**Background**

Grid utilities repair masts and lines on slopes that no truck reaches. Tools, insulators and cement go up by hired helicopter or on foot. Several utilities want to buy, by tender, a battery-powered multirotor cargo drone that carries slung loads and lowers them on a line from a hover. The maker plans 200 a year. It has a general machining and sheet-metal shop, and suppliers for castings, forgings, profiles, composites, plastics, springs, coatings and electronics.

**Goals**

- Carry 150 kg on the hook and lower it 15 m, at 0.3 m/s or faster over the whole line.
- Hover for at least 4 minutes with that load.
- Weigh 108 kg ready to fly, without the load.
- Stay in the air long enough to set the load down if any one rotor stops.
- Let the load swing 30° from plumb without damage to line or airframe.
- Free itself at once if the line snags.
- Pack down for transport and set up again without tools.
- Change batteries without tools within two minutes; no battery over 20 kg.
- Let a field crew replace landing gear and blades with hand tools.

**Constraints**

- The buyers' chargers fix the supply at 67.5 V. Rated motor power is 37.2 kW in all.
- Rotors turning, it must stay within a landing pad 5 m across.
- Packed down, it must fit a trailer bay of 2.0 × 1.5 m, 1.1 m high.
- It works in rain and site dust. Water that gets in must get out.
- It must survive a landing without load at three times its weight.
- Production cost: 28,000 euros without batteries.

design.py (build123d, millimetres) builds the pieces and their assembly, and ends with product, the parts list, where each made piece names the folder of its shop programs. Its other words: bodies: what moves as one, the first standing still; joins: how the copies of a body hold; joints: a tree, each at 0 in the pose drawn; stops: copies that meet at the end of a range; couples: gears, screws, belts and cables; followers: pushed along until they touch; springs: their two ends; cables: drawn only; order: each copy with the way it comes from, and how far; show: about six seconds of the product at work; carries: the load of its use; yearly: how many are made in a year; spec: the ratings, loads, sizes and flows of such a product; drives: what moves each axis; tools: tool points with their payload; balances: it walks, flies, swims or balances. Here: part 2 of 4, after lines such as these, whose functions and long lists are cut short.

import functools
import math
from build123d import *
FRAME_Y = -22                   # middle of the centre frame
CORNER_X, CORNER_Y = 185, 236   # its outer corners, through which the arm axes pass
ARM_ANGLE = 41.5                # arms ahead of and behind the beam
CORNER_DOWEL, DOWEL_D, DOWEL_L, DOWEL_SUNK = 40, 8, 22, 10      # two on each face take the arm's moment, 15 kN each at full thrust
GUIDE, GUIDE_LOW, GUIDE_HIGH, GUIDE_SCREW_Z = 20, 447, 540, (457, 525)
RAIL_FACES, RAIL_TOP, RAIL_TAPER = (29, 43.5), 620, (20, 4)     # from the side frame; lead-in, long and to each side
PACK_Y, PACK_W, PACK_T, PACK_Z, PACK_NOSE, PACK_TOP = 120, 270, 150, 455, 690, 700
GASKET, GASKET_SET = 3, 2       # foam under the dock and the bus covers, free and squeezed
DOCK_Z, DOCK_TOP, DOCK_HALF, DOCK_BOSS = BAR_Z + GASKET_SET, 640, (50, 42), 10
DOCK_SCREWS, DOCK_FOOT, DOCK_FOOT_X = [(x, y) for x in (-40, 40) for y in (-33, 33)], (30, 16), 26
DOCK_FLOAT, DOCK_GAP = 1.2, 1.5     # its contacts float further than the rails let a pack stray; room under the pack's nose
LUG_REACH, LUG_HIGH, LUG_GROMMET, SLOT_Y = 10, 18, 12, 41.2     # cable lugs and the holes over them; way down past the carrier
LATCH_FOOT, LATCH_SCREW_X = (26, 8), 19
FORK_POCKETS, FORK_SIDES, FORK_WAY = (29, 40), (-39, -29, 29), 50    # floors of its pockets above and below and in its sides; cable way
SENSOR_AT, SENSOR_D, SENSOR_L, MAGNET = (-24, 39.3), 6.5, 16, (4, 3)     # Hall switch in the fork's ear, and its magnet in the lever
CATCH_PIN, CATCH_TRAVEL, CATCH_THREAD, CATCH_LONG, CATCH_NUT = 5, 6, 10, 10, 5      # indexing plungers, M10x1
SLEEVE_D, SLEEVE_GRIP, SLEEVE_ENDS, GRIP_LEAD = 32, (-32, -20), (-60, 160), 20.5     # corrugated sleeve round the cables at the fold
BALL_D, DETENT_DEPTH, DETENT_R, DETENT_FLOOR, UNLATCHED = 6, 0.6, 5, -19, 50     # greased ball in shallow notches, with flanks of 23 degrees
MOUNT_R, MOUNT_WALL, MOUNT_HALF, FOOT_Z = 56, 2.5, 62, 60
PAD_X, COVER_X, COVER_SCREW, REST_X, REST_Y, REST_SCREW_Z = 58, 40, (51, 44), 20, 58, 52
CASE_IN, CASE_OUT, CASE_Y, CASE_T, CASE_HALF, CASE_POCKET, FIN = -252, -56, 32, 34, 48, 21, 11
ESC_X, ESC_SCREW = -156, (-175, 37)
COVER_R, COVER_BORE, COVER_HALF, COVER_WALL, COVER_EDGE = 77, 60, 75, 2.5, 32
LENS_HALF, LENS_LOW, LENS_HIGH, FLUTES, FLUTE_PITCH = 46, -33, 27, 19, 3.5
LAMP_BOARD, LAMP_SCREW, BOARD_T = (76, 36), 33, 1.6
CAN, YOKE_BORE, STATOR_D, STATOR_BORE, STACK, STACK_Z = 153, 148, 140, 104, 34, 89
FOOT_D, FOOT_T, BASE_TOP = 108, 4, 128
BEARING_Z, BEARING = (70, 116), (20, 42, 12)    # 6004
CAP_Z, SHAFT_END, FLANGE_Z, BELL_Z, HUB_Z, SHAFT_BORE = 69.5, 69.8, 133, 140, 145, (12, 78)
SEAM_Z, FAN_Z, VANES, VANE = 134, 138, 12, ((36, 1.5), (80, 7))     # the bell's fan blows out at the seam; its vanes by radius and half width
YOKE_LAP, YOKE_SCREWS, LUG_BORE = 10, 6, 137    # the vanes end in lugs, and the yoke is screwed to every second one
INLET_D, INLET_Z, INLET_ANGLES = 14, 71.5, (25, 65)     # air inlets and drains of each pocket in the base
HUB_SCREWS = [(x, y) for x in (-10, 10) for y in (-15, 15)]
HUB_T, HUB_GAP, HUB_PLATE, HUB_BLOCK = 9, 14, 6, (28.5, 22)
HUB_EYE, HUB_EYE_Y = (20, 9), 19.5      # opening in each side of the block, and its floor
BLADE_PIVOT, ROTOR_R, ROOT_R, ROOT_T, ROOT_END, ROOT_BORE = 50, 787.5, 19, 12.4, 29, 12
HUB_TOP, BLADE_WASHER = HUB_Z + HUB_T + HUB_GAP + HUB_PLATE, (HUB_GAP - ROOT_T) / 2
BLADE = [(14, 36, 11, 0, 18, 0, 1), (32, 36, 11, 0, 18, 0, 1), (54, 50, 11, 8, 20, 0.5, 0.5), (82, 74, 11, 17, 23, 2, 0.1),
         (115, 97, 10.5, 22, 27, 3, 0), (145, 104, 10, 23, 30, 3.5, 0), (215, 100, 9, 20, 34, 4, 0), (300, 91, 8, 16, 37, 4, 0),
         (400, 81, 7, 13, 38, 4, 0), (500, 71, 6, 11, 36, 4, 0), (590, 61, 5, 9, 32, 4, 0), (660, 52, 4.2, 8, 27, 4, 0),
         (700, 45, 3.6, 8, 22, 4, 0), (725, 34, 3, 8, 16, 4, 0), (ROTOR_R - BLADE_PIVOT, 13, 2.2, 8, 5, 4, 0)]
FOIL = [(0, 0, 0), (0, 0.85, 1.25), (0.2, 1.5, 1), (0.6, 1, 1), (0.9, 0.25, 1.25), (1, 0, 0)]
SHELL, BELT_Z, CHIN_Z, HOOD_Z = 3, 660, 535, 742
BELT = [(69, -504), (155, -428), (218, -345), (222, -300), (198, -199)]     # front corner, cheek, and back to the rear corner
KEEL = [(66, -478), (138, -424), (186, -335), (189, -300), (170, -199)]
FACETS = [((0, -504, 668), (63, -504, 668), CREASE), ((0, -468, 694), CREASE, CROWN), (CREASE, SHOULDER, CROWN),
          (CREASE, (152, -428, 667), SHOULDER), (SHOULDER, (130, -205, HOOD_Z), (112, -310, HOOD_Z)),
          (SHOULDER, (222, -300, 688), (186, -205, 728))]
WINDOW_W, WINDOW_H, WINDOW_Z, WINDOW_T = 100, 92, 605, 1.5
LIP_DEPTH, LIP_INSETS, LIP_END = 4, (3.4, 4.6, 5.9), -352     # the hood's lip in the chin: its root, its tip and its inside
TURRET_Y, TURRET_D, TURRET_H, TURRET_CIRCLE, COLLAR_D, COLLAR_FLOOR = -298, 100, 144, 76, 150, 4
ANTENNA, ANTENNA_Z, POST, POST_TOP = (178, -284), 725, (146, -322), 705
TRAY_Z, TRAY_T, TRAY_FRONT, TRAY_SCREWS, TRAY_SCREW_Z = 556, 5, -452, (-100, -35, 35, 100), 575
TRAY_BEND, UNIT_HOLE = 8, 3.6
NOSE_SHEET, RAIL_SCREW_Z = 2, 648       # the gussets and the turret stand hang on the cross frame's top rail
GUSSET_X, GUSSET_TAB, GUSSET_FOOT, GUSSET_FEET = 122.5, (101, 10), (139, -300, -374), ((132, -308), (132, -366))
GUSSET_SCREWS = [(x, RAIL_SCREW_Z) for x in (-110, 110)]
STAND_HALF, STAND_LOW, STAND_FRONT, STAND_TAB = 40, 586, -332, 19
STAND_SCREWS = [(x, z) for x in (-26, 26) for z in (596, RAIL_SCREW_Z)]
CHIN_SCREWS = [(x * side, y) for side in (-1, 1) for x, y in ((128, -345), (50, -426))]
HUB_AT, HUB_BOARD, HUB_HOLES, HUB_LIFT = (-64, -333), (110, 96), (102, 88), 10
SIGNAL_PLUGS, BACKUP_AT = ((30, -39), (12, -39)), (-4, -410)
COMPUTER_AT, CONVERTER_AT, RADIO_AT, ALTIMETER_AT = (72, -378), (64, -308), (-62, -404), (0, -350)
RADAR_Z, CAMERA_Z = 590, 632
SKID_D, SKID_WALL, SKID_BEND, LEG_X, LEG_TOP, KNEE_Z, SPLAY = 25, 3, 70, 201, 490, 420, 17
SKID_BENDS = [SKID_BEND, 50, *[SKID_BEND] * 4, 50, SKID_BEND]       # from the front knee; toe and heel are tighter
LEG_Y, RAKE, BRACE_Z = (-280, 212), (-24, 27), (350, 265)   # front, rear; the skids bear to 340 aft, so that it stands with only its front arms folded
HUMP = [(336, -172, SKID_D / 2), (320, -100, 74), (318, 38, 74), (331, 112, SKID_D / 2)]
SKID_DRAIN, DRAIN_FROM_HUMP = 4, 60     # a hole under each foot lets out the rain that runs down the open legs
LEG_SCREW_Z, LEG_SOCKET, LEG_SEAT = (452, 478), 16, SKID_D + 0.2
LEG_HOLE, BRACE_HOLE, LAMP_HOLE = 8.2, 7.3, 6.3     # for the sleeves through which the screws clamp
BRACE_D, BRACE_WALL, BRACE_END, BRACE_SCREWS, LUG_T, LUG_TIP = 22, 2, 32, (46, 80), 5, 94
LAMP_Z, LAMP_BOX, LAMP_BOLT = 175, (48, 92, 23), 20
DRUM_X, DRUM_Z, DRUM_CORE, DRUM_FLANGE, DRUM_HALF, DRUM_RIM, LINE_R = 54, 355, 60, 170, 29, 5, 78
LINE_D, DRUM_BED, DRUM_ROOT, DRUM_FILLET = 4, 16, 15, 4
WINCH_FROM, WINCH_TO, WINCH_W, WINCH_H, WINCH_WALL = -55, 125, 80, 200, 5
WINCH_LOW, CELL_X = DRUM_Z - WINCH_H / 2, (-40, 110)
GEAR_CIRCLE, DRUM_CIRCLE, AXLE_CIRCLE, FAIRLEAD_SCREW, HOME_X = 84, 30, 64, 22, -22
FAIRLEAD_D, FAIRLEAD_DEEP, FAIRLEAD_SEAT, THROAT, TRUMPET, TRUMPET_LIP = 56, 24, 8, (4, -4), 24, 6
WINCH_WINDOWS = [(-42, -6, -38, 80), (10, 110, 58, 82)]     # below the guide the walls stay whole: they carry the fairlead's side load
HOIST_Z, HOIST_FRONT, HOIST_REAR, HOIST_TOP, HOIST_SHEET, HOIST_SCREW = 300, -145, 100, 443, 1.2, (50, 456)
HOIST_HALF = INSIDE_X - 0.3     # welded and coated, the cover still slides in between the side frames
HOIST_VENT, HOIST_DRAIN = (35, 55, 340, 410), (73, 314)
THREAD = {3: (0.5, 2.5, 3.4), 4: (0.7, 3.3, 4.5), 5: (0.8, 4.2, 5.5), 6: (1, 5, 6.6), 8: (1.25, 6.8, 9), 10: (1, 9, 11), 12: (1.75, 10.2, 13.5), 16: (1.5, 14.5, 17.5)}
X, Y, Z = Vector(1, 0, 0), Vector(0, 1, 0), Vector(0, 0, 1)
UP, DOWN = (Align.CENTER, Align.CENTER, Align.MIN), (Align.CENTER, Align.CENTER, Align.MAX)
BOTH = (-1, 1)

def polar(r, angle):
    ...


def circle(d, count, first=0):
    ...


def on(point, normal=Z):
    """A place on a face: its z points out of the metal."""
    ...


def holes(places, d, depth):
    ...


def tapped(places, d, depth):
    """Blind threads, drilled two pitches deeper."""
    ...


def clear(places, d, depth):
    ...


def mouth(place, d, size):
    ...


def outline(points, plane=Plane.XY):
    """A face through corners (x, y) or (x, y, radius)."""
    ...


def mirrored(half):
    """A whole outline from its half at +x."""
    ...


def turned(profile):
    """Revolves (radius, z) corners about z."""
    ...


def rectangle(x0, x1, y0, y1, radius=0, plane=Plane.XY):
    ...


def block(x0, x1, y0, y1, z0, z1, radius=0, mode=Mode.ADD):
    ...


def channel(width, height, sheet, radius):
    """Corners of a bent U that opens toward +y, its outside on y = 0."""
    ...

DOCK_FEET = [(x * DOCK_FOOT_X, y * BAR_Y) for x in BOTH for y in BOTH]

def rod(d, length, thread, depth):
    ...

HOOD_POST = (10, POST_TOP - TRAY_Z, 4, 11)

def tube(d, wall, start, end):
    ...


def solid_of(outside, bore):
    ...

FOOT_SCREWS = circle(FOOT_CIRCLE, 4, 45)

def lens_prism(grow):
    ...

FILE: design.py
def make_pod_lens():
    """Fluted opal pane, flush in the cover's window, bonded by its flange."""
    def pane(outer, inner, grow):
        return (Cylinder(outer, 100, mode=Mode.PRIVATE) - Cylinder(inner, 100, mode=Mode.PRIVATE)) & lens_prism(grow)

    skin = COVER_R - COVER_WALL - 0.05
    flange, middle = pane(skin, skin - 1.5, 2.5) - lens_prism(-2), pane(COVER_R, skin, -0.2)
    with BuildPart() as lens:
        add([flange, middle])
        with PolarLocations(COVER_R + 5.7, FLUTES, -FLUTE_PITCH * (FLUTES - 1) / 2, FLUTE_PITCH * FLUTES):
            Cylinder(6, 100, mode=Mode.SUBTRACT)
    return lens.part


REST_OUTLINE = [(60, 0), (60, 4), (43, 4, 1.5), (43, 70, 6), (28, 70, 6), (28, 14, 26)]


def rest_moulding():
    """Fork on the forward side of each pod: x up the pod, y away from it, cored from both sides."""
    with BuildPart() as rest:
        extrude(outline(mirrored(REST_OUTLINE)), 9, taper=1, both=True)
        for way in BOTH:
            extrude(outline(mirrored([(40.3, 2.7, 1), (40.3, 67.3, 3.3), (30.7, 67.3, 3.3), (30.7, 11.3, 28.7)]), Plane.XY.offset(way * 9.5)), -way * 8.3, taper=1, mode=Mode.SUBTRACT)
    return rest.part


REST_HOLES = [on((way * REST_SCREW_Z, 5, 0), Y) for way in BOTH]


def make_blade_rest():
    with BuildPart() as rest:
        add(rest_moulding())
        clear(REST_HOLES, 4, 6)
    return rest.part


def make_lamp_board():
    """Bare board of the pod and leg lamps."""
    with BuildPart() as board:
        block(-LAMP_BOARD[0] / 2, LAMP_BOARD[0] / 2, -LAMP_BOARD[1] / 2, LAMP_BOARD[1] / 2, 0, BOARD_T)
        holes([on((way * LAMP_SCREW, 0, BOARD_T)) for way in BOTH], 3.2, BOARD_T)
    return board.part


# ================================================================ motors and rotors
JOURNAL, SEAT_R = BEARING[0] / 2 + 0.004, BEARING[1] / 2 + 0.012     # k5 and H7: the outer rings slide in, and are set with retaining compound
LOWER_SEAT = BEARING_Z[0] + BEARING[2] + 0.05
MOTOR_BASE = ([(FOOT_D / 2 - 0.6, FOOT_Z), (FOOT_D / 2 - 0.03, FOOT_Z + 0.6), (FOOT_D / 2 - 0.03, STACK_Z), (STATOR_BORE / 2 - 0.02, STACK_Z), (STATOR_BORE / 2 - 0.02, BASE_TOP - 1), (STATOR_BORE / 2 - 0.6, BASE_TOP)],
              [(SEAT_R + 0.5, BASE_TOP), (SEAT_R, BASE_TOP - 0.5), (SEAT_R, BEARING_Z[1]), (18.5, BEARING_Z[1]), (18.5, LOWER_SEAT), (SEAT_R, LOWER_SEAT), (SEAT_R, FOOT_Z + 0.5), (SEAT_R + 0.5, FOOT_Z)])
MOTOR_SHAFT = [(JOURNAL - 0.6, SHAFT_END), (JOURNAL, SHAFT_END + 1), (JOURNAL, BASE_TOP), (13, BASE_TOP), (13, FLANGE_Z), (24, FLANGE_Z), (24, BELL_Z), (7.98, BELL_Z), (7.98, HUB_TOP - 1), (7.2, HUB_TOP)], []
SHAFT_CAP = [(12.5, CAP_Z - 4), (13.5, CAP_Z - 3), (13.5, CAP_Z)], [(4.5, CAP_Z), (4.5, CAP_Z - 4)]
SPACER_L = BEARING_Z[1] - BEARING_Z[0] - BEARING[2]
BEARING_SPACER = [(12.5, 0), (12.5, SPACER_L)], [(10.25, SPACER_L), (10.25, 0)]
ROTOR_YOKE = [(CAN / 2 - 0.5, 84), (CAN / 2, 84.5), (CAN / 2, SEAM_Z - 0.5), (CAN / 2 - 0.5, SEAM_Z)], [(YOKE_BORE / 2 + 0.4, SEAM_Z), (YOKE_BORE / 2, SEAM_Z - 0.4), (YOKE_BORE / 2, 84)]
LUG_Z, YOKE_SINK = SEAM_Z - YOKE_LAP, 7
YOKE_HOLES = [on((x, y, SEAM_Z - YOKE_LAP / 2), (x, y, 0)) for x, y in circle(CAN, YOKE_SCREWS)]
BELL_CAP = ([(YOKE_BORE / 2 - 0.4, LUG_Z), (YOKE_BORE / 2 - 0.03, LUG_Z + 1), (YOKE_BORE / 2 - 0.03, SEAM_Z), (CAN / 2, SEAM_Z), (CAN / 2, FAN_Z + 1.5), (35, HUB_Z - 2.7), (28, HUB_Z)],
            [(8, HUB_Z), (8, BELL_Z + 0.5), (8.5, BELL_Z), (30, BELL_Z), (30, SEAM_Z), (LUG_BORE / 2, SEAM_Z), (LUG_BORE / 2, LUG_Z)])
BUSH_TOP = HUB_TOP - HUB_Z
BLADE_BUSH = [(8, -2), (8, 0), (ROOT_BORE / 2 + 0.025, 0), (ROOT_BORE / 2 + 0.025, HUB_T - 1), (ROOT_BORE / 2 - 0.025, HUB_T - 0.2), (ROOT_BORE / 2 - 0.025, BUSH_TOP - 0.6), (5.5, BUSH_TOP)], []
BASE_INLETS = [on((x, y, INLET_Z), (x, y, 0)) for angle in INLET_ANGLES for x, y in circle(FOOT_D, 4, angle)]


def make_motor_base():
    """Stator seat and bearing tube, joined by four spokes, between which air rises to the fan."""
    with BuildPart() as base:
        solid_of(*MOTOR_BASE)
        with BuildSketch(Plane.XY.offset(FOOT_Z + FOOT_T)) as pockets:
            Circle(50)
            Circle(24, mode=Mode.SUBTRACT)
            Rectangle(120, 2.5, mode=Mode.SUBTRACT)
            Rectangle(2.5, 120, mode=Mode.SUBTRACT)
            fillet(pockets.vertices(), 8.5)
        extrude(pockets.sketch, BASE_TOP, mode=Mode.SUBTRACT)
        clear([on((*p, FOOT_Z + FOOT_T)) for p in FOOT_SCREWS], 6, FOOT_T)
        holes(BASE_INLETS, INLET_D, 9)
    return base.part


def make_motor_shaft():
    """Hollow shaft for two 6004 bearings, with the flange that the hub screws go into."""
    with BuildPart() as shaft:
        solid_of(*MOTOR_SHAFT)
        holes([on((0, 0, HUB_TOP))], *SHAFT_BORE)
        tapped([on((0, 0, SHAFT_END), -Z)], 8, 16)
        holes([on((*p, BELL_Z)) for p in HUB_SCREWS], 5, BELL_Z - FLANGE_Z)
    return shaft.part


def make_bearing_spacer():
    """Lets the cap clamp both inner rings without loading the balls, and grows with the base when warm."""
    with BuildPart() as spacer:
        solid_of(*BEARING_SPACER)
    return spacer.part


def make_shaft_cap():
    with BuildPart() as cap:
        solid_of(*SHAFT_CAP)
    return cap.part


def make_rotor_yoke():
    """The can: back iron of the magnets."""
    with BuildPart() as yoke:
        solid_of(*ROTOR_YOKE)
        clear(YOKE_HOLES, 3, 4)
        for place in YOKE_HOLES:
            mouth(place, THREAD[3][2], (YOKE_SINK - THREAD[3][2]) / 2)
    return yoke.part


def make_bell_cap():
    """Lid and radial fan: it draws air through stator and base, and its floor drains the hanging motors.
    The lugs on the vanes' ends centre the yoke and give with its heat; at peak torque each of their screws bears 110 N."""
    with BuildPart() as cap:
        solid_of(*BELL_CAP)
        with BuildSketch(Plane.XY.offset(FAN_Z)) as air:
            Circle(CAN / 2 + 2)
            with PolarLocations(0, VANES):
                add(outline([*VANE, *[(r, -half) for r, half in VANE[::-1]]]), mode=Mode.SUBTRACT)
        extrude(air.sketch, LUG_Z - FAN_Z, mode=Mode.SUBTRACT)
        holes(YOKE_HOLES, 3, 10)
        clear([on((*p, HUB_Z)) for p in HUB_SCREWS], 5, HUB_Z - BELL_Z)
    return cap.part


def hub_outline():
    with BuildSketch() as plan:
        SlotCenterToCenter(2 * BLADE_PIVOT, 40)
        SlotCenterToCenter(26, 40, rotation=90)
        fillet([v for v in plan.vertices() if abs(v.X) < 30 and abs(abs(v.Y) - 20) < 0.1], 9)
    return plan.sketch


BLADE_STOP = math.degrees(math.atan2(HUB_BLOCK[1] - 2, HUB_BLOCK[0] - BLADE_PIVOT) - math.asin(ROOT_R / math.hypot(HUB_BLOCK[1] - 2, HUB_BLOCK[0] - BLADE_PIVOT)))


def make_hub():
    """Lower plate of the blade clamp, with the block that spaces the upper plate and stops the folded blades."""
    with BuildPart() as hub:
        extrude(hub_outline(), HUB_T + HUB_GAP)
        with Locations((-BLADE_PIVOT - HUB_BLOCK[0], 0, HUB_T), (BLADE_PIVOT + HUB_BLOCK[0], 0, HUB_T)):
            Box(2 * BLADE_PIVOT, 80, HUB_GAP, align=UP, mode=Mode.SUBTRACT)
        top = HUB_T + HUB_GAP
        for way in BOTH:
            block(way * 14, way * 26, -16, 16, HUB_T, top, 5.5, Mode.SUBTRACT)
            with BuildSketch(Plane.XZ.offset(way * HUB_EYE_Y)) as eye:
                with Locations((0, HUB_T + HUB_GAP / 2)):
                    SlotOverall(*HUB_EYE)
            extrude(eye.sketch, way * 15, mode=Mode.SUBTRACT)
        holes([on((0, 0, top))], 16, top)
        holes([on((0, way * 25, top)) for way in BOTH], 9, top)
        clear([on((*p, top)) for p in HUB_SCREWS], 5, top)
        holes([on((way * BLADE_PIVOT, 0, HUB_T)) for way in BOTH], ROOT_BORE, HUB_T)
    return hub.part


def make_hub_plate():
    with BuildPart() as plate:
        extrude(hub_outline(), HUB_PLATE)
        holes([on((0, 0, HUB_PLATE))], 16.5, HUB_PLATE)
        holes([on((0, way * 24, HUB_PLATE)) for way in BOTH], 7, HUB_PLATE)
        clear([on((*p, HUB_PLATE)) for p in HUB_SCREWS], 5, HUB_PLATE)
        holes([on((way * BLADE_PIVOT, 0, HUB_PLATE)) for way in BOTH], ROOT_BORE, HUB_PLATE)
    return plate.part


def make_blade_bush():
    """Fitted pivot in double shear: pressed into the hub, borne in the plate, and closed by a screw that is drawn solid on its end.
    At 2400 rpm a blade pulls 7.1 kN, which bends it with 160 MPa.."""
    with BuildPart() as bush:
        solid_of(*BLADE_BUSH)
        tapped([on((0, 0, BUSH_TOP))], 6, 12)
    return bush.part


def foil(row, side, hand):
    """Control points of a blade section from nose to tail: on its back (side 1), its face (-1) or its camber line (0)."""
    x, chord, thickness, pitch, lead, camber, square = row
    along, across = Vector(0, *polar(1, pitch)), Vector(0, *polar(1, pitch + 90))
    points = [X * x + along * (lead - chord * u) + Z * side * 0.6
              + across * (side * (t + square * (full - t)) * (thickness / 2 - 0.6) + 0.05 * camber * chord * u * (1 - u)) for u, t, full in FOIL]
    return [Vector(p.X, hand * p.Y, p.Z) for p in points]


def fair(sections):
    """A smooth solid through sections across x. Each is a ring of Bezier curves, given by their control points."""
    def slope(track, k):
        rates = [(b - a) / (b.X - a.X) for a, b in zip(track[max(k - 1, 0):k + 1], track[max(k, 1):k + 2])]
        return Vector(*(2 * p * q / (p + q) if p * q > 1e-12 else 0 for p, q in zip(rates[0], rates[-1])))

    def span(track, k):
        a, b = track[k:k + 2]
        return [a, a + slope(track, k) * (b.X - a.X) / 3, b - slope(track, k + 1) * (b.X - a.X) / 3, b]

    skin = [Face.make_bezier_surface([span(track, k) for track in zip(*side)]) for side in zip(*sections) for k in range(len(sections) - 1)]
    return Solid(Shell(skin + [Face(Wire([Edge.make_bezier(*curve) for curve in sections[end]])) for end in (0, -1)]))


@functools.cache
def blade(hand):
    """Bought carbon blade of a 62 x 24 rotor along +x from its pivot; hand 1 turns anticlockwise seen from above."""
    def section(row):
        back, face = foil(row, 1, hand), foil(row, -1, hand)[::-1]
        return [back, [back[-1], face[0]], face, [face[-1], back[0]]]

    with BuildPart() as piece:
        add(fair([section(row) for row in BLADE]))
        with BuildSketch() as root:
            Circle(ROOT_R)
            add(outline([(0, -ROOT_R), (ROOT_END, -ROOT_R, 2), (ROOT_END, ROOT_R, 2), (0, ROOT_R)]))
        extrude(root.sketch, ROOT_T / 2, taper=2, both=True)
        holes([on((0, 0, ROOT_T / 2))], ROOT_BORE, ROOT_T)
    return piece.part


def make_blade_ccw():
    return blade(1)


def make_blade_cw():
    return blade(-1)


# ================================================================ nose
def nose_plan(corners, z, inset=0):
    front, cheek, side, *rear = corners
    with BuildSketch(Plane.XY.offset(z)) as plan:
        with BuildLine():
            Line((-front[0], front[1]), front)
            for way in BOTH:
                ThreePointArc(*[(way * x, y) for x, y in (front, cheek, side)])
            Polyline(side, *rear, *[(-x, y) for x, y in rear[::-1]], (-side[0], side[1]))
        make_face()
        if inset:
            offset(amount=-inset, kind=Kind.INTERSECTION)
    return plan.sketch


@functools.cache
def hood_body(inset):
    """The hood's faceted body, a distance inside its skin."""
    top = [(x * 0.93, -300 + (y + 300) * 0.93) for x, y in BELT]
    with BuildPart() as hood:
        loft([nose_plan(BELT, BELT_Z, inset), nose_plan(top, HOOD_Z - inset, inset)], ruled=True)
        for k, facet in enumerate(FACETS):
            for way in BOTH if k > 1 else (1,):
                a, b, c = (Vector(way * x, y, z) for x, y, z in facet)
                normal = (b - a).cross(c - a)
                split(bisect_by=Plane(a, z_dir=normal if normal.Z > 0 else -normal).offset(-inset), keep=Keep.BOTTOM)
        with Locations(*[(way * ANTENNA[0], ANTENNA[1], ANTENNA_Z - inset) for way in BOTH]):
            Cone(21 - inset, 18 - inset, 40, align=DOWN)
    return hood.part


TURRET_HOLES = circle(TURRET_CIRCLE, 4, 45)
TURRET_SCREWS = [(x, TURRET_Y + y) for x, y in TURRET_HOLES]


def hood_wells():
    with BuildPart() as wells:
        with Locations(*[(way * POST[0], POST[1], POST_TOP + SHELL) for way in BOTH]):
            Cone(4.5, 5.5, 35, align=UP)
    return wells.part


def hood_lip():
    """Reaches down inside the chin's rim, so that the two shells steady each other and lap against rain."""
    root, tip, inside = LIP_INSETS
    with BuildPart() as lip:
        loft([nose_plan(BELT, BELT_Z - LIP_DEPTH, tip), nose_plan(BELT, BELT_Z, root)], ruled=True)
        add(hood_body(1))
        loft([nose_plan(BELT, BELT_Z - LIP_DEPTH - 1, inside), nose_plan(BELT, HOOD_Z, inside + 1)], ruled=True, mode=Mode.SUBTRACT)
        split(bisect_by=Plane((0, LIP_END, BELT_Z), z_dir=(0, -1, 0.05)))
    return lip.part


def make_hood():
    """Upper shell of the nose, with seats for the turret and the two antennas."""
    with BuildPart() as hood:
        with Locations(*[(way * POST[0], POST[1], POST_TOP) for way in BOTH]):
            Cone(7, 8, 35, align=UP)
        add(hood_body(1), mode=Mode.INTERSECT)
        add(hood_body(0) - hood_body(SHELL))
        add(hood_lip())
        add(hood_wells(), mode=Mode.SUBTRACT)
        clear([on((way * POST[0], POST[1], POST_TOP + SHELL)) for way in BOTH], 4, SHELL)
        holes([on((way * ANTENNA[0], ANTENNA[1], ANTENNA_Z)) for way in BOTH], 12.5, SHELL)
        holes([on((0, TURRET_Y, HOOD_Z))], 30, SHELL)
        clear([on((*p, HOOD_Z)) for p in TURRET_SCREWS], 4, SHELL)
    return hood.part


FACE_SLOPE = (KEEL[0][1] - BELT[0][1]) / (BELT_Z - CHIN_Z)
WINDOW = Plane((0, KEEL[0][1] - FACE_SLOPE * (WINDOW_Z - CHIN_Z), WINDOW_Z), x_dir=X, z_dir=(0, -1, -FACE_SLOPE))


@functools.cache
def chin_body(inset):
    """The chin's body, a distance inside its skin."""
    share = inset / (BELT_Z - CHIN_Z)
    keel = [(a + (c - a) * share, b + (d - b) * share) for (a, b), (c, d) in zip(KEEL, BELT)]
    with BuildPart() as chin:
        loft([nose_plan(keel, CHIN_Z + inset, inset), nose_plan(BELT, BELT_Z, inset)], ruled=True)
        fillet(chin.edges().group_by(Axis.Z)[0], 12 - inset)
    return chin.part


def chin_trim():
    """What is cut from the chin for the frame and the two front sockets."""
    with BuildPart() as trim:
        slope = math.tan(math.radians(ARM_ANGLE))
        loft([outline(mirrored([(128, y), (300, y - 172 * slope), (300, -150)]), Plane.XY.offset(z)) for y, z in ((-264, CHIN_Z - 5), (-268, BELT_Z + 5))], ruled=True)
    return trim.part


def window_outline(grow, depth):
    x, y, r = WINDOW_W / 2 + grow, WINDOW_H / 2 + grow, 6 + grow
    return outline([(-x, -y, r), (x, -y, r), (x, y, r), (-x, y, r)], WINDOW.offset(-depth))


def chin_window(reach=3):
    with BuildPart() as opening:
        extrude(window_outline(0.4, WINDOW_T), reach, dir=-Y)
        extrude(window_outline(-4, SHELL + 0.5), reach, dir=-Y)
    return opening.part


def make_chin():
    """Lower shell of the nose, with the sensor window in front and the height radar's opening below."""
    with BuildPart() as chin:
        add(chin_body(0) - chin_body(SHELL))
        add([chin_trim(), chin_window()], mode=Mode.SUBTRACT)
        clear([on((*p, CHIN_Z + SHELL)) for p in CHIN_SCREWS], 4, SHELL)
        block(ALTIMETER_AT[0] - 31, ALTIMETER_AT[0] + 31, ALTIMETER_AT[1] - 31, ALTIMETER_AT[1] + 31, CHIN_Z, CHIN_Z + SHELL, 5, Mode.SUBTRACT)
    return chin.part


def make_nose_window():
    with BuildPart() as pane:
        block(-WINDOW_W / 2, WINDOW_W / 2, -WINDOW_H / 2, WINDOW_H / 2, 0, WINDOW_T, 6)
    return pane.part


TURRET_COLLAR = ([(COLLAR_D / 2, 0), (COLLAR_D / 2, 3), (70, 8), (60, 14), (TURRET_D / 2 + 4, 15)],
                 [(TURRET_D / 2 + 1, 15), (TURRET_D / 2 + 0.3, 14.3), (TURRET_D / 2 + 0.3, COLLAR_FLOOR), (15, COLLAR_FLOOR), (15, 0)])


def make_turret_collar():
    with BuildPart() as collar:
        solid_of(*TURRET_COLLAR)
        clear([on((*p, COLLAR_FLOOR)) for p in TURRET_HOLES], 4, COLLAR_FLOOR)
    return collar.part


def make_hood_post():
    return rod(*HOOD_POST)


TRAY_REAR = FRAME_Y - CORNER_Y
TRAY_PLAN = [(116, -272), (116, -278), (158, -308, 6), (158, -350, 10), (100, -426, 10), (46, -436), (46, -438)]
TRAY_FLANGES = [(116, 584), (46, 650)]      # half width and top of the rear and of the front flange
HUB_POSTS = [(HUB_AT[0] + x * HUB_HOLES[0] / 2, HUB_AT[1] + y * HUB_HOLES[1] / 2) for x in BOTH for y in BOTH]
COMPUTER_FEET = [(COMPUTER_AT[0] + x * 36, COMPUTER_AT[1] + y * 22) for x in BOTH for y in BOTH]
UNIT_SCREWS = {name: [(at[0] + way * dx, at[1] + way * dy) for way in BOTH] for name, at, dx, dy in
               (("Converter", CONVERTER_AT, 36, 0), ("Backup converter", BACKUP_AT, 0, 14), ("Radio", RADIO_AT, 22, 0), ("Height radar", ALTIMETER_AT, 0, 18))}
FRONT_SCREWS = [(way * x, z) for way in BOTH for x, z in ((28, RADAR_Z), (12, CAMERA_Z))]
TRAY_HOLES = [(7.1, CHIN_SCREWS), (4.2, HUB_POSTS), (THREAD[4][2], [(way * x, y) for way in BOTH for x, y in (POST, *GUSSET_FEET)]),
              (UNIT_HOLE, COMPUTER_FEET + sum(UNIT_SCREWS.values(), [])), (10, [(ALTIMETER_AT[0] + 4, ALTIMETER_AT[1])])]
FRONT_OUTLETS = [(0, RADAR_Z), (0, CAMERA_Z)]


def make_avionics_tray():
    """Bent shelf on the front cross frame, with an upright face for radar and camera.
    On its gussets it first nods at 87 Hz, over the blades' passing at full speed.."""
    low, t = TRAY_Z - TRAY_T, TRAY_T
    with BuildPart() as tray:
        extrude(outline(mirrored(TRAY_PLAN), Plane.XY.offset(low)), t)
        for (half, top), y, foot, way in zip(TRAY_FLANGES, (TRAY_REAR, TRAY_FRONT), (TRAY_PLAN[0][1], TRAY_PLAN[-1][1]), BOTH):
            extrude(outline([(foot, low), (y, low, TRAY_BEND + t), (y, top), (y + way * t, top), (y + way * t, TRAY_Z, TRAY_BEND), (foot, TRAY_Z)], Plane.YZ), half, both=True)
        for d, points in TRAY_HOLES:
            holes([on((*p, TRAY_Z)) for p in points], d, t)
        holes([on((x, TRAY_REAR, TRAY_SCREW_Z), Y) for x in TRAY_SCREWS], 6.4, t)
        holes([on((x, TRAY_FRONT, z), -Y) for x, z in FRONT_SCREWS], UNIT_HOLE, t)
        holes([on((x, TRAY_FRONT, z), -Y) for x, z in FRONT_OUTLETS], 10, t)
    return tray.part


def angle_section(corner, along, across):
    """Corners of a bend in the nose's sheet: from its outside corner, each leg runs to a coordinate."""
    (u, v), t = corner, NOSE_SHEET
    du, dv = math.copysign(t, along - u), math.copysign(t, across - v)
    return [(u, v, 2 * t), (along, v), (along, v + dv), (u + du, v + dv, t), (u + du, across), (u, across)]


WEB_REAR = TRAY_REAR - 2 * NOSE_SHEET
GUSSET_TOP, GUSSET_NECK = (RAIL_SCREW_Z + way * GUSSET_TAB[1] for way in (1, -1))
GUSSET_WEB = [(WEB_REAR, GUSSET_TOP), (WEB_REAR - 16, GUSSET_TOP), (GUSSET_FOOT[2], TRAY_Z + 14), (GUSSET_FOOT[2], TRAY_Z + 2 * NOSE_SHEET),
              (GUSSET_FOOT[1], TRAY_Z + 2 * NOSE_SHEET), (GUSSET_FOOT[1], TRAY_Z + 14), (WEB_REAR - 8, GUSSET_NECK), (WEB_REAR, GUSSET_NECK)]


def gusset(hand):
    """Hangs one side of the tray on the cross frame's top rail, so that the flight computer doesn't nod."""
    t, (foot, rear, front) = NOSE_SHEET, GUSSET_FOOT
    outside, inside = hand * GUSSET_X, hand * (GUSSET_X - t)
    with BuildPart() as piece:
        extrude(outline(GUSSET_WEB, Plane.YZ.offset(inside)), hand * t)
        extrude(outline(angle_section((outside, TRAY_REAR), hand * GUSSET_TAB[0], WEB_REAR - t), Plane.XY.offset(RAIL_SCREW_Z)), GUSSET_TAB[1], both=True)
        extrude(outline(angle_section((inside, TRAY_Z), hand * foot, TRAY_Z + 3 * t), Plane.XZ.offset(-rear)), rear - front)
        holes([on((x, TRAY_REAR, z), Y) for x, z in GUSSET_SCREWS], 6.4, t)
        holes([on((hand * x, y, TRAY_Z + t)) for x, y in GUSSET_FEET], 5.4, t)
    return piece.part


def make_left_gusset():
    return gusset(1)


def make_right_gusset():
    return gusset(-1)


STAND_TOP = HOOD_Z - SHELL
STAND_BACK = STAND_TOP - 4 * NOSE_SHEET
STAND_WEB = [(WEB_REAR, STAND_LOW), (WEB_REAR - 12, STAND_LOW), (STAND_FRONT, STAND_TOP - 24), (STAND_FRONT, STAND_TOP - 2 * NOSE_SHEET),
             (WEB_REAR - 2, STAND_TOP - 2 * NOSE_SHEET), (WEB_REAR - 2, STAND_BACK), (WEB_REAR, STAND_BACK)]
STAND_WINDOWS = [(-13, 13, 592, 636, 8), (-22, 22, 668, 716, 12)]

def make_turret_stand():
    """Channel on the cross frame that carries the lidar and the middle of the hood, and keeps their weight off the tray."""
    t = NOSE_SHEET
    with BuildPart() as stand:
        for way in BOTH:
            extrude(outline(STAND_WEB, Plane.YZ.offset(way * STAND_HALF)), -way * t)
            extrude(outline(angle_section((way * STAND_HALF, TRAY_REAR), 0, WEB_REAR - t), Plane.XY.offset(STAND_LOW)), STAND_BACK - STAND_LOW)
            extrude(outline(angle_section((way * STAND_HALF, STAND_TOP), way * STAND_TAB, STAND_TOP - 3 * t), Plane.XZ.offset(t - WEB_REAR)), WEB_REAR - t - STAND_FRONT)
        for window in STAND_WINDOWS:
            extrude(rectangle(*window, Plane.XZ.offset(-TRAY_REAR)), t, mode=Mode.SUBTRACT)
        holes([on((x, TRAY_REAR, z), Y) for x, z in STAND_SCREWS], 6.4, t)
        clear([on((*p, STAND_TOP)) for p in TURRET_SCREWS], 4, t)
    return stand.part


def make_hub_board():
    """Bare board of the signal hub."""
    with BuildPart() as board:
        block(-HUB_BOARD[0] / 2, HUB_BOARD[0] / 2, -HUB_BOARD[1] / 2, HUB_BOARD[1] / 2, 0, BOARD_T)
        holes([on((x - HUB_AT[0], y - HUB_AT[1], BOARD_T)) for x, y in HUB_POSTS], 3.2, BOARD_T)
    return board.part


# ================================================================ skids
def leg(end, z, hand=1):
    """The place on the front (0) or rear (1) leg at a height: x toward the other skid, y up the plane of the two legs."""
    rake = math.radians(RAKE[end])
    run = (KNEE_Z - z) / math.cos(rake)
    point = (hand * (LEG_X + run * math.tan(math.radians(SPLAY))), LEG_Y[end] + run * math.sin(rake), z)
    inward, up = X * -hand, Vector(0, -math.sin(rake), math.cos(rake))
    return Plane(point, x_dir=inward, z_dir=inward.cross(up))


def lamp_place(hand):
    """On the front of a front leg: y up the leg, z forward."""
    plane = leg(0, LAMP_Z, hand)
    up, forward = plane.x_dir * math.sin(math.radians(SPLAY)) + plane.y_dir * math.cos(math.radians(SPLAY)), plane.z_dir * -hand
    return Location(Plane(plane.origin, x_dir=up.cross(forward), z_dir=forward))


def skid_corners(hand):
    ends = [[Vector(hand * LEG_X, y, LEG_TOP), Vector(hand * LEG_X, y, KNEE_Z), leg(end, SKID_D / 2, hand).origin] for end, y in enumerate(LEG_Y)]
    return [*ends[0], *[Vector(hand * x, y, z) for x, y, z in HUMP], *ends[1][::-1]]


def skid_holes(hand):
    """Place, diameter and depth of each hole in a skid."""
    lamp, corners = lamp_place(hand), skid_corners(hand)
    feet = [hump + (end - hump).normalized() * DRAIN_FROM_HUMP for end, hump in (corners[2:4], corners[::-1][2:4])]
    return ([(on((hand * (LEG_X + SKID_D / 2), y, z), X * hand), LEG_HOLE, SKID_D) for y in LEG_Y for z in LEG_SCREW_Z]
            + [(lamp * Pos(0, way * LAMP_BOLT, SKID_D / 2), LAMP_HOLE, SKID_D) for way in BOTH] + [(lamp * Pos(0, 0, SKID_D / 2), 9, 6)]
            + [(on(foot - Z * SKID_D / 2, -Z), SKID_DRAIN, 2 * SKID_WALL) for foot in feet])


def skid(hand):
    corners = skid_corners(hand)
    with BuildPart() as piece:
        with BuildLine() as path:
            last = corners[0]
            for a, b, c, radius in zip(corners, corners[1:], corners[2:], SKID_BENDS):
                into, out = (b - a).normalized(), (c - b).normalized()
                tangent = radius * math.tan(math.radians(into.get_angle(out)) / 2)
                Line(last, b - into * tangent)
                last = b + out * tangent
                TangentArc(b - into * tangent, last, tangent=into)
            Line(last, corners[-1])
        with BuildSketch(Plane(corners[0], z_dir=-Z)) as ring:
            Circle(SKID_D / 2)
            Circle(SKID_D / 2 - SKID_WALL, mode=Mode.SUBTRACT)
        sweep(ring.sketch, path.wire())
        for place, d, depth in skid_holes(hand):
            holes([place], d, depth)
    return piece.part


def make_left_skid():
    return skid(1)


def make_right_skid():
    return skid(-1)


def make_leg_socket():
    """Bonded on a leg's top end; two sleeved screws go through both into the side frame."""
    with BuildPart() as socket:
        back, half = CORNER_X - LEG_X, 17
        extrude(outline([(back, -half), (LEG_SOCKET, -half, 10), (LEG_SOCKET, half, 10), (back, half)]), -50)
        holes([on((0, 0, 0))], LEG_SEAT, 50)
        holes([on((LEG_SOCKET, 0, z - LEG_TOP), X) for z in LEG_SCREW_Z], LEG_HOLE, LEG_SOCKET - back)
    return socket.part


def make_brace_lug():
    """Gusset on the inner side of each leg."""
    along, out = Vector(*polar(1, 90 - SPLAY)), Vector(*polar(SKID_D / 2, -SPLAY))
    high, low = out + along * 22, out - along * 50
    with BuildPart() as lug:
        extrude(outline([(high.X, high.Y), (low.X, low.Y), (low.X + 5, low.Y - 1.5), (34, -11, 30), (LUG_TIP, -11, 3), (LUG_TIP, 11, 3), (34, 11, 10)], Plane.XY.offset(-LUG_T / 2)), LUG_T)
        holes([on((x, 0, LUG_T / 2)) for x in BRACE_SCREWS], BRACE_HOLE, LUG_T)
    return lug.part


def brace_half(end):
    return leg(end, BRACE_Z[end]).origin.X - BRACE_END


def brace(end):
    """Cross tube, slotted over the two lugs."""
    half = brace_half(end)
    with BuildPart() as piece:
        tube(BRACE_D, BRACE_WALL, -half, half)
        with BuildSketch(Plane.XZ) as slots:
            with Locations((-half, 0), (half, 0)):
                SlotCenterToCenter(2 * (LUG_TIP - BRACE_END + 1), LUG_T + 0.2)
        extrude(slots.sketch, BRACE_D, both=True, mode=Mode.SUBTRACT)
        holes([on((way * (half + BRACE_END - x), 0, BRACE_D / 2)) for way in BOTH for x in BRACE_SCREWS], BRACE_HOLE, BRACE_D)
    return piece.part


def make_front_brace():
    return brace(0)


def make_rear_brace():
    return brace(1)


LAMP_BACK, LAMP_FLOOR, LAMP_PANE = SKID_D / 2 - 2.5, SKID_D / 2 + 12, 2      # the board's plug has 10.5 over the grommet


def make_lamp_housing():
    """Landing lamp on a front leg; the leg's axis is its y."""
    w, h, depth = LAMP_BOX
    top = LAMP_BACK + depth
    with BuildPart() as housing:
        block(-w / 2, w / 2, -h / 2, h / 2, LAMP_BACK, top, 4)
        block(-w / 2 + 1.5, w / 2 - 1.5, -h / 2 + 1.5, h / 2 - 1.5, top - LAMP_PANE, top, 3.2, Mode.SUBTRACT)
        block(-w / 2 + 4, w / 2 - 4, -h / 2 + 4, h / 2 - 4, LAMP_FLOOR, top, 3.2, Mode.SUBTRACT)
        block(-8, 8, -h, h, 0, SKID_D / 2, mode=Mode.SUBTRACT)
        holes([on((0, 0, LAMP_FLOOR))], 12, 15)
        holes([on((0, way * LAMP_BOLT, LAMP_FLOOR)) for way in BOTH], 4, 15)
        holes([on((0, way * LAMP_SCREW, LAMP_FLOOR)) for way in BOTH], 3, 15)
    return housing.part


def make_lamp_pane():
    with BuildPart() as pane:
        block(1.7 - LAMP_BOX[0] / 2, LAMP_BOX[0] / 2 - 1.7, 1.7 - LAMP_BOX[1] / 2, LAMP_BOX[1] / 2 - 1.7, 0, LAMP_PANE, 3.2)
    return pane.part


# ================================================================ winch
WINCH_HALF = WINCH_W / 2
DRUM_CHEEK, DRUM_EDGE = DRUM_BED / 2 + DRUM_ROOT, DRUM_BED / 2 + DRUM_RIM
DRUM = ([(DRUM_CORE / 2, -DRUM_HALF), (DRUM_CORE / 2, -DRUM_CHEEK), (DRUM_FLANGE / 2, -DRUM_EDGE), (DRUM_FLANGE / 2, DRUM_EDGE), (DRUM_CORE / 2, DRUM_CHEEK), (DRUM_CORE / 2, DRUM_HALF)],
        [(24, DRUM_HALF), (23.488, DRUM_HALF - 0.5), (23.488, DRUM_HALF - 12), (21.5, DRUM_HALF - 12), (21.5, 8 - DRUM_HALF), (8, 8 - DRUM_HALF), (8, -DRUM_HALF)])
DRUM_SCREWS = circle(DRUM_CIRCLE, 6)
# The load stands still on the bearing's inner ring, so the axle slides into it (g6)
DRUM_AXLE = [(12, DRUM_HALF - 12), (12.49, DRUM_HALF - 11), (12.49, DRUM_HALF), (15.5, DRUM_HALF), (15.5, WINCH_HALF - 6), (24.4, WINCH_HALF - 6), (24.97, WINCH_HALF - 5.4),
             (24.97, WINCH_HALF), (38, WINCH_HALF), (38, WINCH_HALF + 4), (37, WINCH_HALF + 5)], []
FAIRLEAD = [(FAIRLEAD_D / 2 - 1, -FAIRLEAD_DEEP), (FAIRLEAD_D / 2, 1 - FAIRLEAD_DEEP), (FAIRLEAD_D / 2, 0), (11.95, 0), (11.95, WINCH_WALL - 0.5)]
FAIRLEAD_SCREWS, LINE_OUT = [(0, way * FAIRLEAD_SCREW) for way in BOTH], WINCH_LOW - FAIRLEAD_DEEP
HOOK_WEIGHT = [(22, -60), (25, -57), (25, -1), (24, 0)], [(9, 0), (9, -39)]
LINE_END, EYE_PIN_Z, GUIDE_PLAY = on((DRUM_CORE / 2 + 7, 0, DRUM_CHEEK)), -30, 0.3


def make_winch_frame():
    """A length of box section: the gear motor on its front wall, the drum's axle in its rear wall."""
    w, h, t = WINCH_HALF, WINCH_H / 2, WINCH_WALL
    with BuildPart() as frame:
        with BuildSketch(Plane.YZ.offset(WINCH_FROM)) as section:
            RectangleRounded(2 * w, 2 * h, t + 1)
            RectangleRounded(2 * (w - t), 2 * (h - t), 1, mode=Mode.SUBTRACT)
        extrude(section.sketch, WINCH_TO - WINCH_FROM)
        for window in WINCH_WINDOWS:
            extrude(rectangle(*window, 8, Plane.XZ), w, both=True, mode=Mode.SUBTRACT)
        holes([on((DRUM_X, -w, 0), -Y)], 60, t)
        holes([on((DRUM_X, w, 0), Y)], 50, t)
        clear([on((DRUM_X + x, -w, z), -Y) for x, z in circle(GEAR_CIRCLE, 4, 45)], 6, t)
        holes([on((DRUM_X + x, w, z), Y) for x, z in circle(GEAR_CIRCLE, 4, 45)], 12, t)
        holes([on((DRUM_X + x, w, z), Y) for x, z in circle(AXLE_CIRCLE, 4)], 5, t)
        clear([on((x, 0, h)) for x in CELL_X], 8, t)
        holes([on((x, 0, -h), -Z) for x in CELL_X], 14, t)
        holes([on((0, 0, -h), -Z)], 24, t)
        holes([on((HOME_X, 0, -h), -Z)], 7, t)
        clear([on((*p, -h), -Z) for p in FAIRLEAD_SCREWS], 4, t)
    return frame.part


def bed_section(rim):
    core, half = DRUM_CORE / 2, DRUM_BED / 2
    return outline([(core, -half, DRUM_FILLET), (rim, -half), (rim, half), (core, half, DRUM_FILLET)], Plane.XZ)


def make_drum():
    """Narrow spool: 16.3 m of line in twelve layers of four, so that six turns stay on at 15 m.
    The line comes in 4 degrees askew at most, and needs no level wind. A 6005 bearing sits in its free end.
    Wound in under 150 kg, the line wedges the flanges apart with 50 kN; they taper from a thick root, where the fillet sees 190 MPa and the rim gives 0.2."""
    with BuildPart() as drum:
        solid_of(*DRUM)
        revolve(bed_section(DRUM_FLANGE / 2), Axis.Z, mode=Mode.SUBTRACT)
        clear([on((*p, 8 - DRUM_HALF)) for p in DRUM_SCREWS], 6, 8)
        holes([LINE_END], 5, DRUM_ROOT)    # the line's end is knotted outside the flange, where it can be changed
    return drum.part


def make_drum_axle():
    with BuildPart() as axle:
        solid_of(*DRUM_AXLE)
        clear([on((*p, WINCH_HALF + 5)) for p in circle(AXLE_CIRCLE, 4)], 5, 5)
    return axle.part


def fairlead_section():
    top, mouth = ((THROAT[0] + TRUMPET - math.sqrt(TRUMPET ** 2 - (z - THROAT[1]) ** 2), z) for z in (FAIRLEAD[-1][1], -FAIRLEAD_DEEP))
    with BuildSketch() as section:
        with BuildLine():
            Polyline(mouth, *FAIRLEAD, top)
            ThreePointArc(top, THROAT, mouth)
        make_face()
        fillet(section.vertices().sort_by_distance((*mouth, 0))[0], TRUMPET_LIP)
    return section.sketch


def make_fairlead():
    """Polished trumpet: from either side of the drum, and at any swing to 50 degrees, the line runs on one arc of six times its diameter."""
    with BuildPart() as fairlead:
        revolve(Plane.XZ * fairlead_section(), Axis.Z)
        clear([on((*p, 0)) for p in FAIRLEAD_SCREWS], 4, FAIRLEAD_DEEP)
        holes([on((*p, -FAIRLEAD_DEEP), -Z) for p in FAIRLEAD_SCREWS], 8, FAIRLEAD_DEEP - FAIRLEAD_SEAT)
        holes([on((HOME_X, 0, 0))], SENSOR_D + 0.1, FAIRLEAD_DEEP)
    return fairlead.part


def make_hook_weight():
    """Keeps the empty line taut; the line's spliced eye lies round a pin across its pocket."""
    outside, pocket = HOOK_WEIGHT
    with BuildPart() as weight:
        turned([*outside, *pocket, (6, pocket[1][1]), (6, outside[0][1])])
        holes([on((25, 0, EYE_PIN_Z), X)], 8, 50)
    return weight.part


HOIST_TAB, HOIST_RELIEF, STOP_AT = (70, 468), 4, (-110, 390)
HOIST_OPENING = WINCH_FROM - GUIDE_PLAY, WINCH_TO + GUIDE_PLAY, -WINCH_HALF - GUIDE_PLAY, WINCH_HALF + GUIDE_PLAY
HOIST_ANGLE = 20, 2, HOIST_TOP - HOIST_Z - HOIST_RELIEF


def make_hoist_cover():
    """Folded box round the winch, hung inside the side frames. Its floor guides the winch frame, and takes a swinging load off the load cells."""
    t, x, relief = HOIST_SHEET, HOIST_HALF, HOIST_RELIEF
    y0, y1, low, high = HOIST_FRONT + relief, HOIST_REAR - relief, HOIST_Z, HOIST_TOP
    with BuildPart() as cover:
        extrude(outline(channel(2 * x, high - low, t, t), Plane.XZ.offset(-y1).shift_origin((0, y1, low))), y1 - y0)
        extrude(outline(channel(HOIST_REAR - HOIST_FRONT, high - low, t, t), Plane.YZ.shift_origin((0, (y0 + y1) / 2, low))), x - relief, both=True)
        for way in BOTH:
            block(way * x, way * (x - t), -HOIST_TAB[0], HOIST_TAB[0], high, HOIST_TAB[1])
            holes([on((way * x, side * HOIST_SCREW[0], HOIST_SCREW[1]), X * way) for side in BOTH], 6.4, t)
        extrude(rectangle(*HOIST_VENT, 4, Plane.YZ), x, both=True, mode=Mode.SUBTRACT)
        holes([on((HOIST_DRAIN[0], HOIST_FRONT, HOIST_DRAIN[1]), -Y)], 9, t)
        block(*HOIST_OPENING, low, low + t, mode=Mode.SUBTRACT)
        holes([on((STOP_AT[0], HOIST_REAR, STOP_AT[1]), Y)], 16.2, t)
    return cover.part


def make_hoist_corner():
    """Welded into each corner of the cover, which makes it stiff in both directions."""
    w, t, length = HOIST_ANGLE
    with BuildPart() as corner:
        extrude(outline([(0, 0), (w, 0), (w, t), (t, t), (t, w), (0, w)]), length)
    return corner.part


# ================================================================ bought parts
# Every screw that runs in metal without a lock nut is set with medium threadlocker.
@functools.cache
def make_screw(standard, d, length):
    """ISO 4762 cap screws and ISO 7380 button screws."""
    with BuildPart() as screw:
        if standard == "ISO4762":
            r, high = {3: 2.75, 4: 3.5, 5: 4.25, 6: 5, 8: 6.5}[d], d
            head = [(r, 0), (r, 0.9 * d), (0.9 * r, d)]
        else:
            r, high = {3: 2.85, 4: 3.8, 5: 4.75, 6: 5.25, 8: 7}[d], 0.55 * d
            head = [(r, 0), (r, 0.15 * high), (0.8 * r, 0.6 * high), (0.45 * r, high)]
        turned([(0, -length), (d / 2 - 0.4, -length), (d / 2, 0.4 - length), (d / 2, 0), *head, (0, high)])
        with BuildSketch(Plane.XY.offset(high)) as socket:
            RegularPolygon(0.4 * r, 6)
        extrude(socket.sketch, -0.55 * high, mode=Mode.SUBTRACT)
    return screw.part


FLAT_HEAD = 6.72


def make_flat_screw():
    """ISO 10642 M3x8; z = 0 on its head."""
    with BuildPart() as screw:
        turned([(0, -8), (1.2, -8), (1.5, -7.7), (1.5, 1.5 - FLAT_HEAD / 2), (FLAT_HEAD / 2, 0), (0, 0)])
        with BuildSketch() as socket:
            RegularPolygon(1, 6, major_radius=False)
        extrude(socket.sketch, -1.3, mode=Mode.SUBTRACT)
    return screw.part


def make_ring(bore, outside, high):
    """Washers, sleeves and bearing rings"""
    with BuildPart() as ring:
        Cylinder(outside / 2, high, align=UP)
        Hole(bore / 2)
    return ring.part


def make_nut(d, flats, high, collar=0):
    with BuildPart() as nut:
        with BuildSketch():
            RegularPolygon(flats / 2, 6, major_radius=False)
        extrude(amount=high)
        if collar:
            Cylinder(0.47 * flats, high + collar, align=UP)
        Hole(d / 2)
    return nut.part


def make_clinch_nut(d):
    shank, head = {4: (2.7, 3.95), 5: (3.2, 4.35)}[d]
    with BuildPart() as nut:
        turned([(d / 2, -0.9), (shank, -0.9), (shank, 0), (head, 0), (head, 2), (d / 2, 2)])
    return nut.part


def make_spring_pin(d, length):
    """ISO 8752, as squeezed in its hole; free, it is 0.5 larger."""
    r = d / 2
    with BuildPart() as pin:
        turned([(0.6 * r, 0), (r - 0.3, 0), (r, 1.2), (r, length - 1.2), (r - 0.3, length), (0.6 * r, length)])
    return pin.part


def make_dowel():
    r = DOWEL_D / 2 + 0.005
    with BuildPart() as pin:
        turned([(0, 0), (r - 0.4, 0), (r, 1.2), (r, DOWEL_L - 1.2), (r - 0.4, DOWEL_L), (0, DOWEL_L)])
    return pin.part


def make_lug():
    """Right-angle lug."""
    with BuildPart() as lug:
        block(-6, 6, -6, LUG_REACH, 0, 2, 3)
        with Locations((0, LUG_REACH)):
            Cylinder(4.25, LUG_HIGH, align=UP)
        holes([on((0, 0, 2))], 6.4, 2)
    return lug.part


def make_catch(pin, travel, thread):
    """Body of an indexing plunger; z = 0 under its hexagon."""
    with BuildPart() as body:
        with BuildSketch():
            RegularPolygon(thread / 2 + 1, 6, major_radius=False)
        extrude(amount=4)
        Cylinder(thread / 2, CATCH_LONG, align=DOWN)
        Hole(pin / 2 + 0.05)
        holes([on((0, 0, 0))], pin + 2.1, travel + 2)
    return body.part


def make_catch_pin(pin, travel, thread):
    """Its pin and knob, as the spring inside holds them."""
    r, tip, neck, knob = pin / 2, -CATCH_LONG - travel, thread / 2 + 0.5, thread / 2 + 3
    with BuildPart() as plunger:
        turned([(0, tip), (r - 0.5, tip), (r, tip + 0.5), (r, -travel - 2), (r + 1, -travel - 2), (r + 1, -travel), (r, -travel), (r, 4),
                (neck, 4), (neck, 10), (knob, 13), (knob, 18, 2), (0, 18)])
    return plunger.part


def make_sleeve_grip():
    """Rubber insert that holds the sleeve fast in the fork, with a second hole for the sensor's lead."""
    with BuildPart() as grip:
        add(make_ring(SLEEVE_D, FORK_WAY + 2.5, SLEEVE_GRIP[1] - SLEEVE_GRIP[0]))
        with Locations((GRIP_LEAD, 0)):
            Hole(1.6)
    return grip.part


def make_magnet():
    with BuildPart() as magnet:
        Cylinder(MAGNET[0] / 2, MAGNET[1], align=UP)
    return magnet.part


def make_clip():
    with BuildPart() as clip:
        add(make_ring(9, 18.5, 1.1))
        extrude(outline([(0, 0), (10, -7), (10, 7)]), 1.1, mode=Mode.SUBTRACT)
    return clip.part


def make_shoulder_screw(shoulder):
    """ISO 7379: 8 mm shoulder, M6; z = 0 under the shoulder."""
    with BuildPart() as screw:
        turned([(0, -11), (3, -11), (3, 0), (3.98, 0), (3.98, shoulder), (6.5, shoulder), (6.5, shoulder + 5.5), (0, shoulder + 5.5)])
        with BuildSketch(Plane.XY.offset(shoulder + 5.5)) as socket:
            RegularPolygon(2, 6, major_radius=False)
        extrude(socket.sketch, -3, mode=Mode.SUBTRACT)
    return screw.part


def make_set_screw(d, length):
    with BuildPart() as screw:
        turned([(0, -length), (d / 2 - 0.6, -length), (d / 2, 0.6 - length), (d / 2, 0), (0, 0)])
        with BuildSketch() as socket:
            RegularPolygon(d / 4, 6, major_radius=False)
        extrude(socket.sketch, -0.55 * d, mode=Mode.SUBTRACT)
    return screw.part


def make_grommet(hole, bore, depth):
    with BuildPart() as grommet:
        turned([(bore / 2, -depth), (hole / 2, -depth), (hole / 2, 0), (hole / 2 + 1, 0), (hole / 2 + 1, 1.5), (bore / 2, 1.5)])
    return grommet.part


def make_ball():
    with BuildPart() as ball:
        Sphere(BALL_D / 2)
    return ball.part


def make_arm_sensor():
    with BuildPart() as sensor:
        Cylinder(SENSOR_D / 2, SENSOR_L, align=DOWN)
    return sensor.part


def make_stator():
    """Frameless wound stator, 140 x 34, 36 slots."""
    with BuildPart() as stator:
        with BuildSketch(Plane.XY.offset(STACK_Z)) as core:
            Circle(STATOR_D / 2)
            Circle(STATOR_BORE / 2, mode=Mode.SUBTRACT)
            with PolarLocations(STATOR_D / 2, 36, 5):
                Rectangle(5, 2.5, mode=Mode.SUBTRACT)
        extrude(core.sketch, STACK)
        with BuildSketch(Plane.XY.offset(STACK_Z - 5)) as coils:
            with PolarLocations(62, 36):
                Rectangle(10, 8.5)
        extrude(coils.sketch, STACK + 10)
    return stator.part


def make_magnet_ring():
    """42 magnets on their carrier band."""
    with BuildPart() as ring:
        with BuildSketch(Plane.XY.offset(STACK_Z)) as section:
            Circle(YOKE_BORE / 2 - 0.06)
            Circle(STATOR_D / 2 + 0.7, mode=Mode.SUBTRACT)
            with PolarLocations(STATOR_D / 2 + 1, 42):
                Rectangle(4, 1.5, mode=Mode.SUBTRACT)
        extrude(section.sketch, STACK)
    return ring.part


def make_speed_controller():
    """Potted unit with keyed sockets for supply, signal and motor, in the case's coordinates."""
    with BuildPart() as unit:
        block(ESC_X - 70, ESC_X + 70, -32, 32, CASE_POCKET - 14, CASE_POCKET, 4)
        block(ESC_SCREW[0] - 6, ESC_SCREW[0] + 6, -42, 42, CASE_POCKET - 2, CASE_POCKET, 3)
        for socket in ((-213, -193, -12, 12), (-172, -154, -9, 9), (-157, -122, -32, -23)):
            block(*socket, CASE_POCKET - 17, CASE_POCKET - 14, 2)
        clear([on((ESC_SCREW[0], way * ESC_SCREW[1], CASE_POCKET)) for way in BOTH], 3, 2)
    return unit.part


POLES = (-36, -12), (-4, 36)    # plus and minus blades of a pack, unequal so that they key the plug


def make_battery():
    """Pack with two grips over its lid; its plug is in the nose at -y. z = 0 is its foot."""
    x, y, top = PACK_W / 2, PACK_T / 2, PACK_TOP - PACK_Z
    with BuildPart() as pack:
        extrude(outline(mirrored([(x - 14, -y), (x, 14 - y), (x, y - 14), (x - 14, y)])), top - 8)
        loft([outline(mirrored([(x - 14 - k, k - y), (x - k, 14 + k - y), (x - k, y - 14 - k), (x - 14 - k, y - k)]), Plane.XY.offset(z)) for k, z in ((0, top - 8), (8, top))])
        for way in BOTH:
            ends = [(way * a, top + b) for a, b in ((x, -24), (x + 5, -18), (x + 5, 4), (x - 16, 32), (x - 44, 32), (x - 44, -24))]
            extrude(outline(ends, Plane.XZ), 60, both=True)
            with BuildSketch(Plane.XZ.offset(way * 26)) as grip:
                with BuildLine():
                    ThreePointArc((44 - x, top + 32), (0, top + 48), (x - 44, top + 32))
                    ThreePointArc((44 - x, top + 18), (0, top + 35), (x - 44, top + 18))
                    for side in BOTH:
                        Line((side * (x - 44), top + 18), (side * (x - 44), top + 32))
                make_face()
            extrude(grip.sketch, 11, both=True)
            block(way * (x - 6), way * (x + 1), -GUIDE / 2 - 0.5, GUIDE / 2 + 0.5, 0, RAIL_TOP - PACK_Z + 5, mode=Mode.SUBTRACT)
            for z in (120, 150, 180):
                block(way * (x - 3), way * (x + 1), -48, 48, z, z + 16, mode=Mode.SUBTRACT)
        block(-60, 60, -50, 50, top, top + 6, 8)
        block(-54, 54, -12, 12, top + 4, top + 6, 4, Mode.SUBTRACT)     # charge gauge and its button
        with Locations((0, 0, top + 4)), GridLocations(20, 1, 5, 1):
            Cylinder(5, 1.5, align=UP)
        with Locations((0, y, top - 34)), GridLocations(16, 1, 9, 1):
            Box(9, 4, 30, mode=Mode.SUBTRACT)
        block(-60, 60, -y - 35, -y, DOCK_TOP - PACK_Z, PACK_NOSE - PACK_Z)
        for x0, x1 in POLES:
            block(x0, x1, -y - 26, -y - 14, DOCK_TOP - PACK_Z - 18, DOCK_TOP - PACK_Z, 2)
    return pack.part


def make_battery_dock():
    """Twin quick-plug socket with floating contacts behind flared mouths, and four copper feet under its potted floor."""
    high, middle = DOCK_TOP - DOCK_GAP - DOCK_Z, PACK_Y - PACK_T / 2 - 20
    with BuildPart() as dock:
        block(-DOCK_HALF[0], DOCK_HALF[0], -DOCK_HALF[1], DOCK_HALF[1], 0, high, 5)
        with Locations(*DOCK_FEET):
            Box(*DOCK_FOOT, GASKET_SET, align=DOWN)
        with Locations(*DOCK_SCREWS):
            Cylinder(DOCK_BOSS / 2, GASKET_SET, align=DOWN)
        for way in BOTH:
            for x0, x1 in POLES:
                with BuildSketch(Plane.XY.offset(high - 2)) as slot:
                    with Locations((way * (x0 + x1) / 2, way * middle)):
                        RectangleRounded(x1 - x0 + 2 * DOCK_FLOAT, 12 + 2 * DOCK_FLOAT, 2)
                extrude(slot.sketch, -17, mode=Mode.SUBTRACT)
                extrude(slot.sketch, 2, taper=-40, mode=Mode.SUBTRACT)
        holes([on((way * LATCH_SCREW_X, 0, high)) for way in BOTH], 5, 11)
        holes([on((*p, -GASKET_SET), -Z) for p in DOCK_FEET], 6, 12)
        holes([on((*p, -GASKET_SET), -Z) for p in DOCK_SCREWS], 5, 12)
    return dock.part


def make_unit(size, screws, fins=0):
    """A cased unit standing on z = 0, with M3 threads in its foot."""
    x, y, high = size[0] / 2, size[1] / 2, size[2]
    with BuildPart() as unit:
        block(-x, x, -y, y, 0, high, 4)
        if fins:
            with Locations((0, 0, high)), GridLocations(7, 1, fins, 1):
                Box(4, size[1], 7, align=DOWN, mode=Mode.SUBTRACT)
        holes([on((*p, 0), -Z) for p in screws], 3, 7)
    return unit.part


def make_camera():
    with BuildPart() as camera:
        add(make_unit((34, 28, 18), [(-12, 0), (12, 0)]))
        Cylinder(9, 34, align=UP)
    return camera.part


def make_isolator():
    with BuildPart() as bobbin:
        turned([(0, 0), (5, 0), (5, 1), (4, 5), (5, 9), (5, 10), (1.5, 10), (1.5, 16), (0, 16)])
        holes([on((0, 0, 0), -Z)], 3, 6)
    return bobbin.part


def make_lidar():
    r = TURRET_D / 2
    with BuildPart() as lidar:
        turned([(0, 0), (r, 0), (r, 22), (r - 1, 22), (r - 1, 24), (r, 24), (r, TURRET_H, 5), (0, TURRET_H)])
        holes([on((*p, 0), -Z) for p in TURRET_HOLES], 4, 9)
    return lidar.part


def make_antenna():
    with BuildPart() as antenna:
        turned([(0, -12), (6, -12), (6, 0), (18, 0), (15, 74, 4), (0, 74)])
        extrude(outline([(10, 14), (28, 18, 4), (28, 44, 6), (10, 62)], Plane.YZ), 7, both=True)
    return antenna.part


def make_gear_motor():
    """Case of the winch's gear motor, in the drum's coordinates."""
    with BuildPart() as case:
        turned([(0, -WINCH_HALF - 95), (46, -WINCH_HALF - 95), (50, -WINCH_HALF - 91), (50, -WINCH_HALF), (29.95, -WINCH_HALF), (29.95, 4 - WINCH_HALF), (22.2, 4 - WINCH_HALF), (22.2, -WINCH_HALF - 20), (0, -WINCH_HALF - 20)])
        holes([on((*p, -WINCH_HALF)) for p in circle(GEAR_CIRCLE, 4, 45)], 6, 12)
    return case.part


def make_gear_output():
    with BuildPart() as flange:
        turned([(0, -WINCH_HALF - 19.8), (22.15, -WINCH_HALF - 19.8), (22.15, -DRUM_HALF), (7.98, -DRUM_HALF), (7.98, 3 - DRUM_HALF), (0, 3 - DRUM_HALF)])
        holes([on((*p, -DRUM_HALF)) for p in DRUM_SCREWS], 6, 14)
    return flange.part
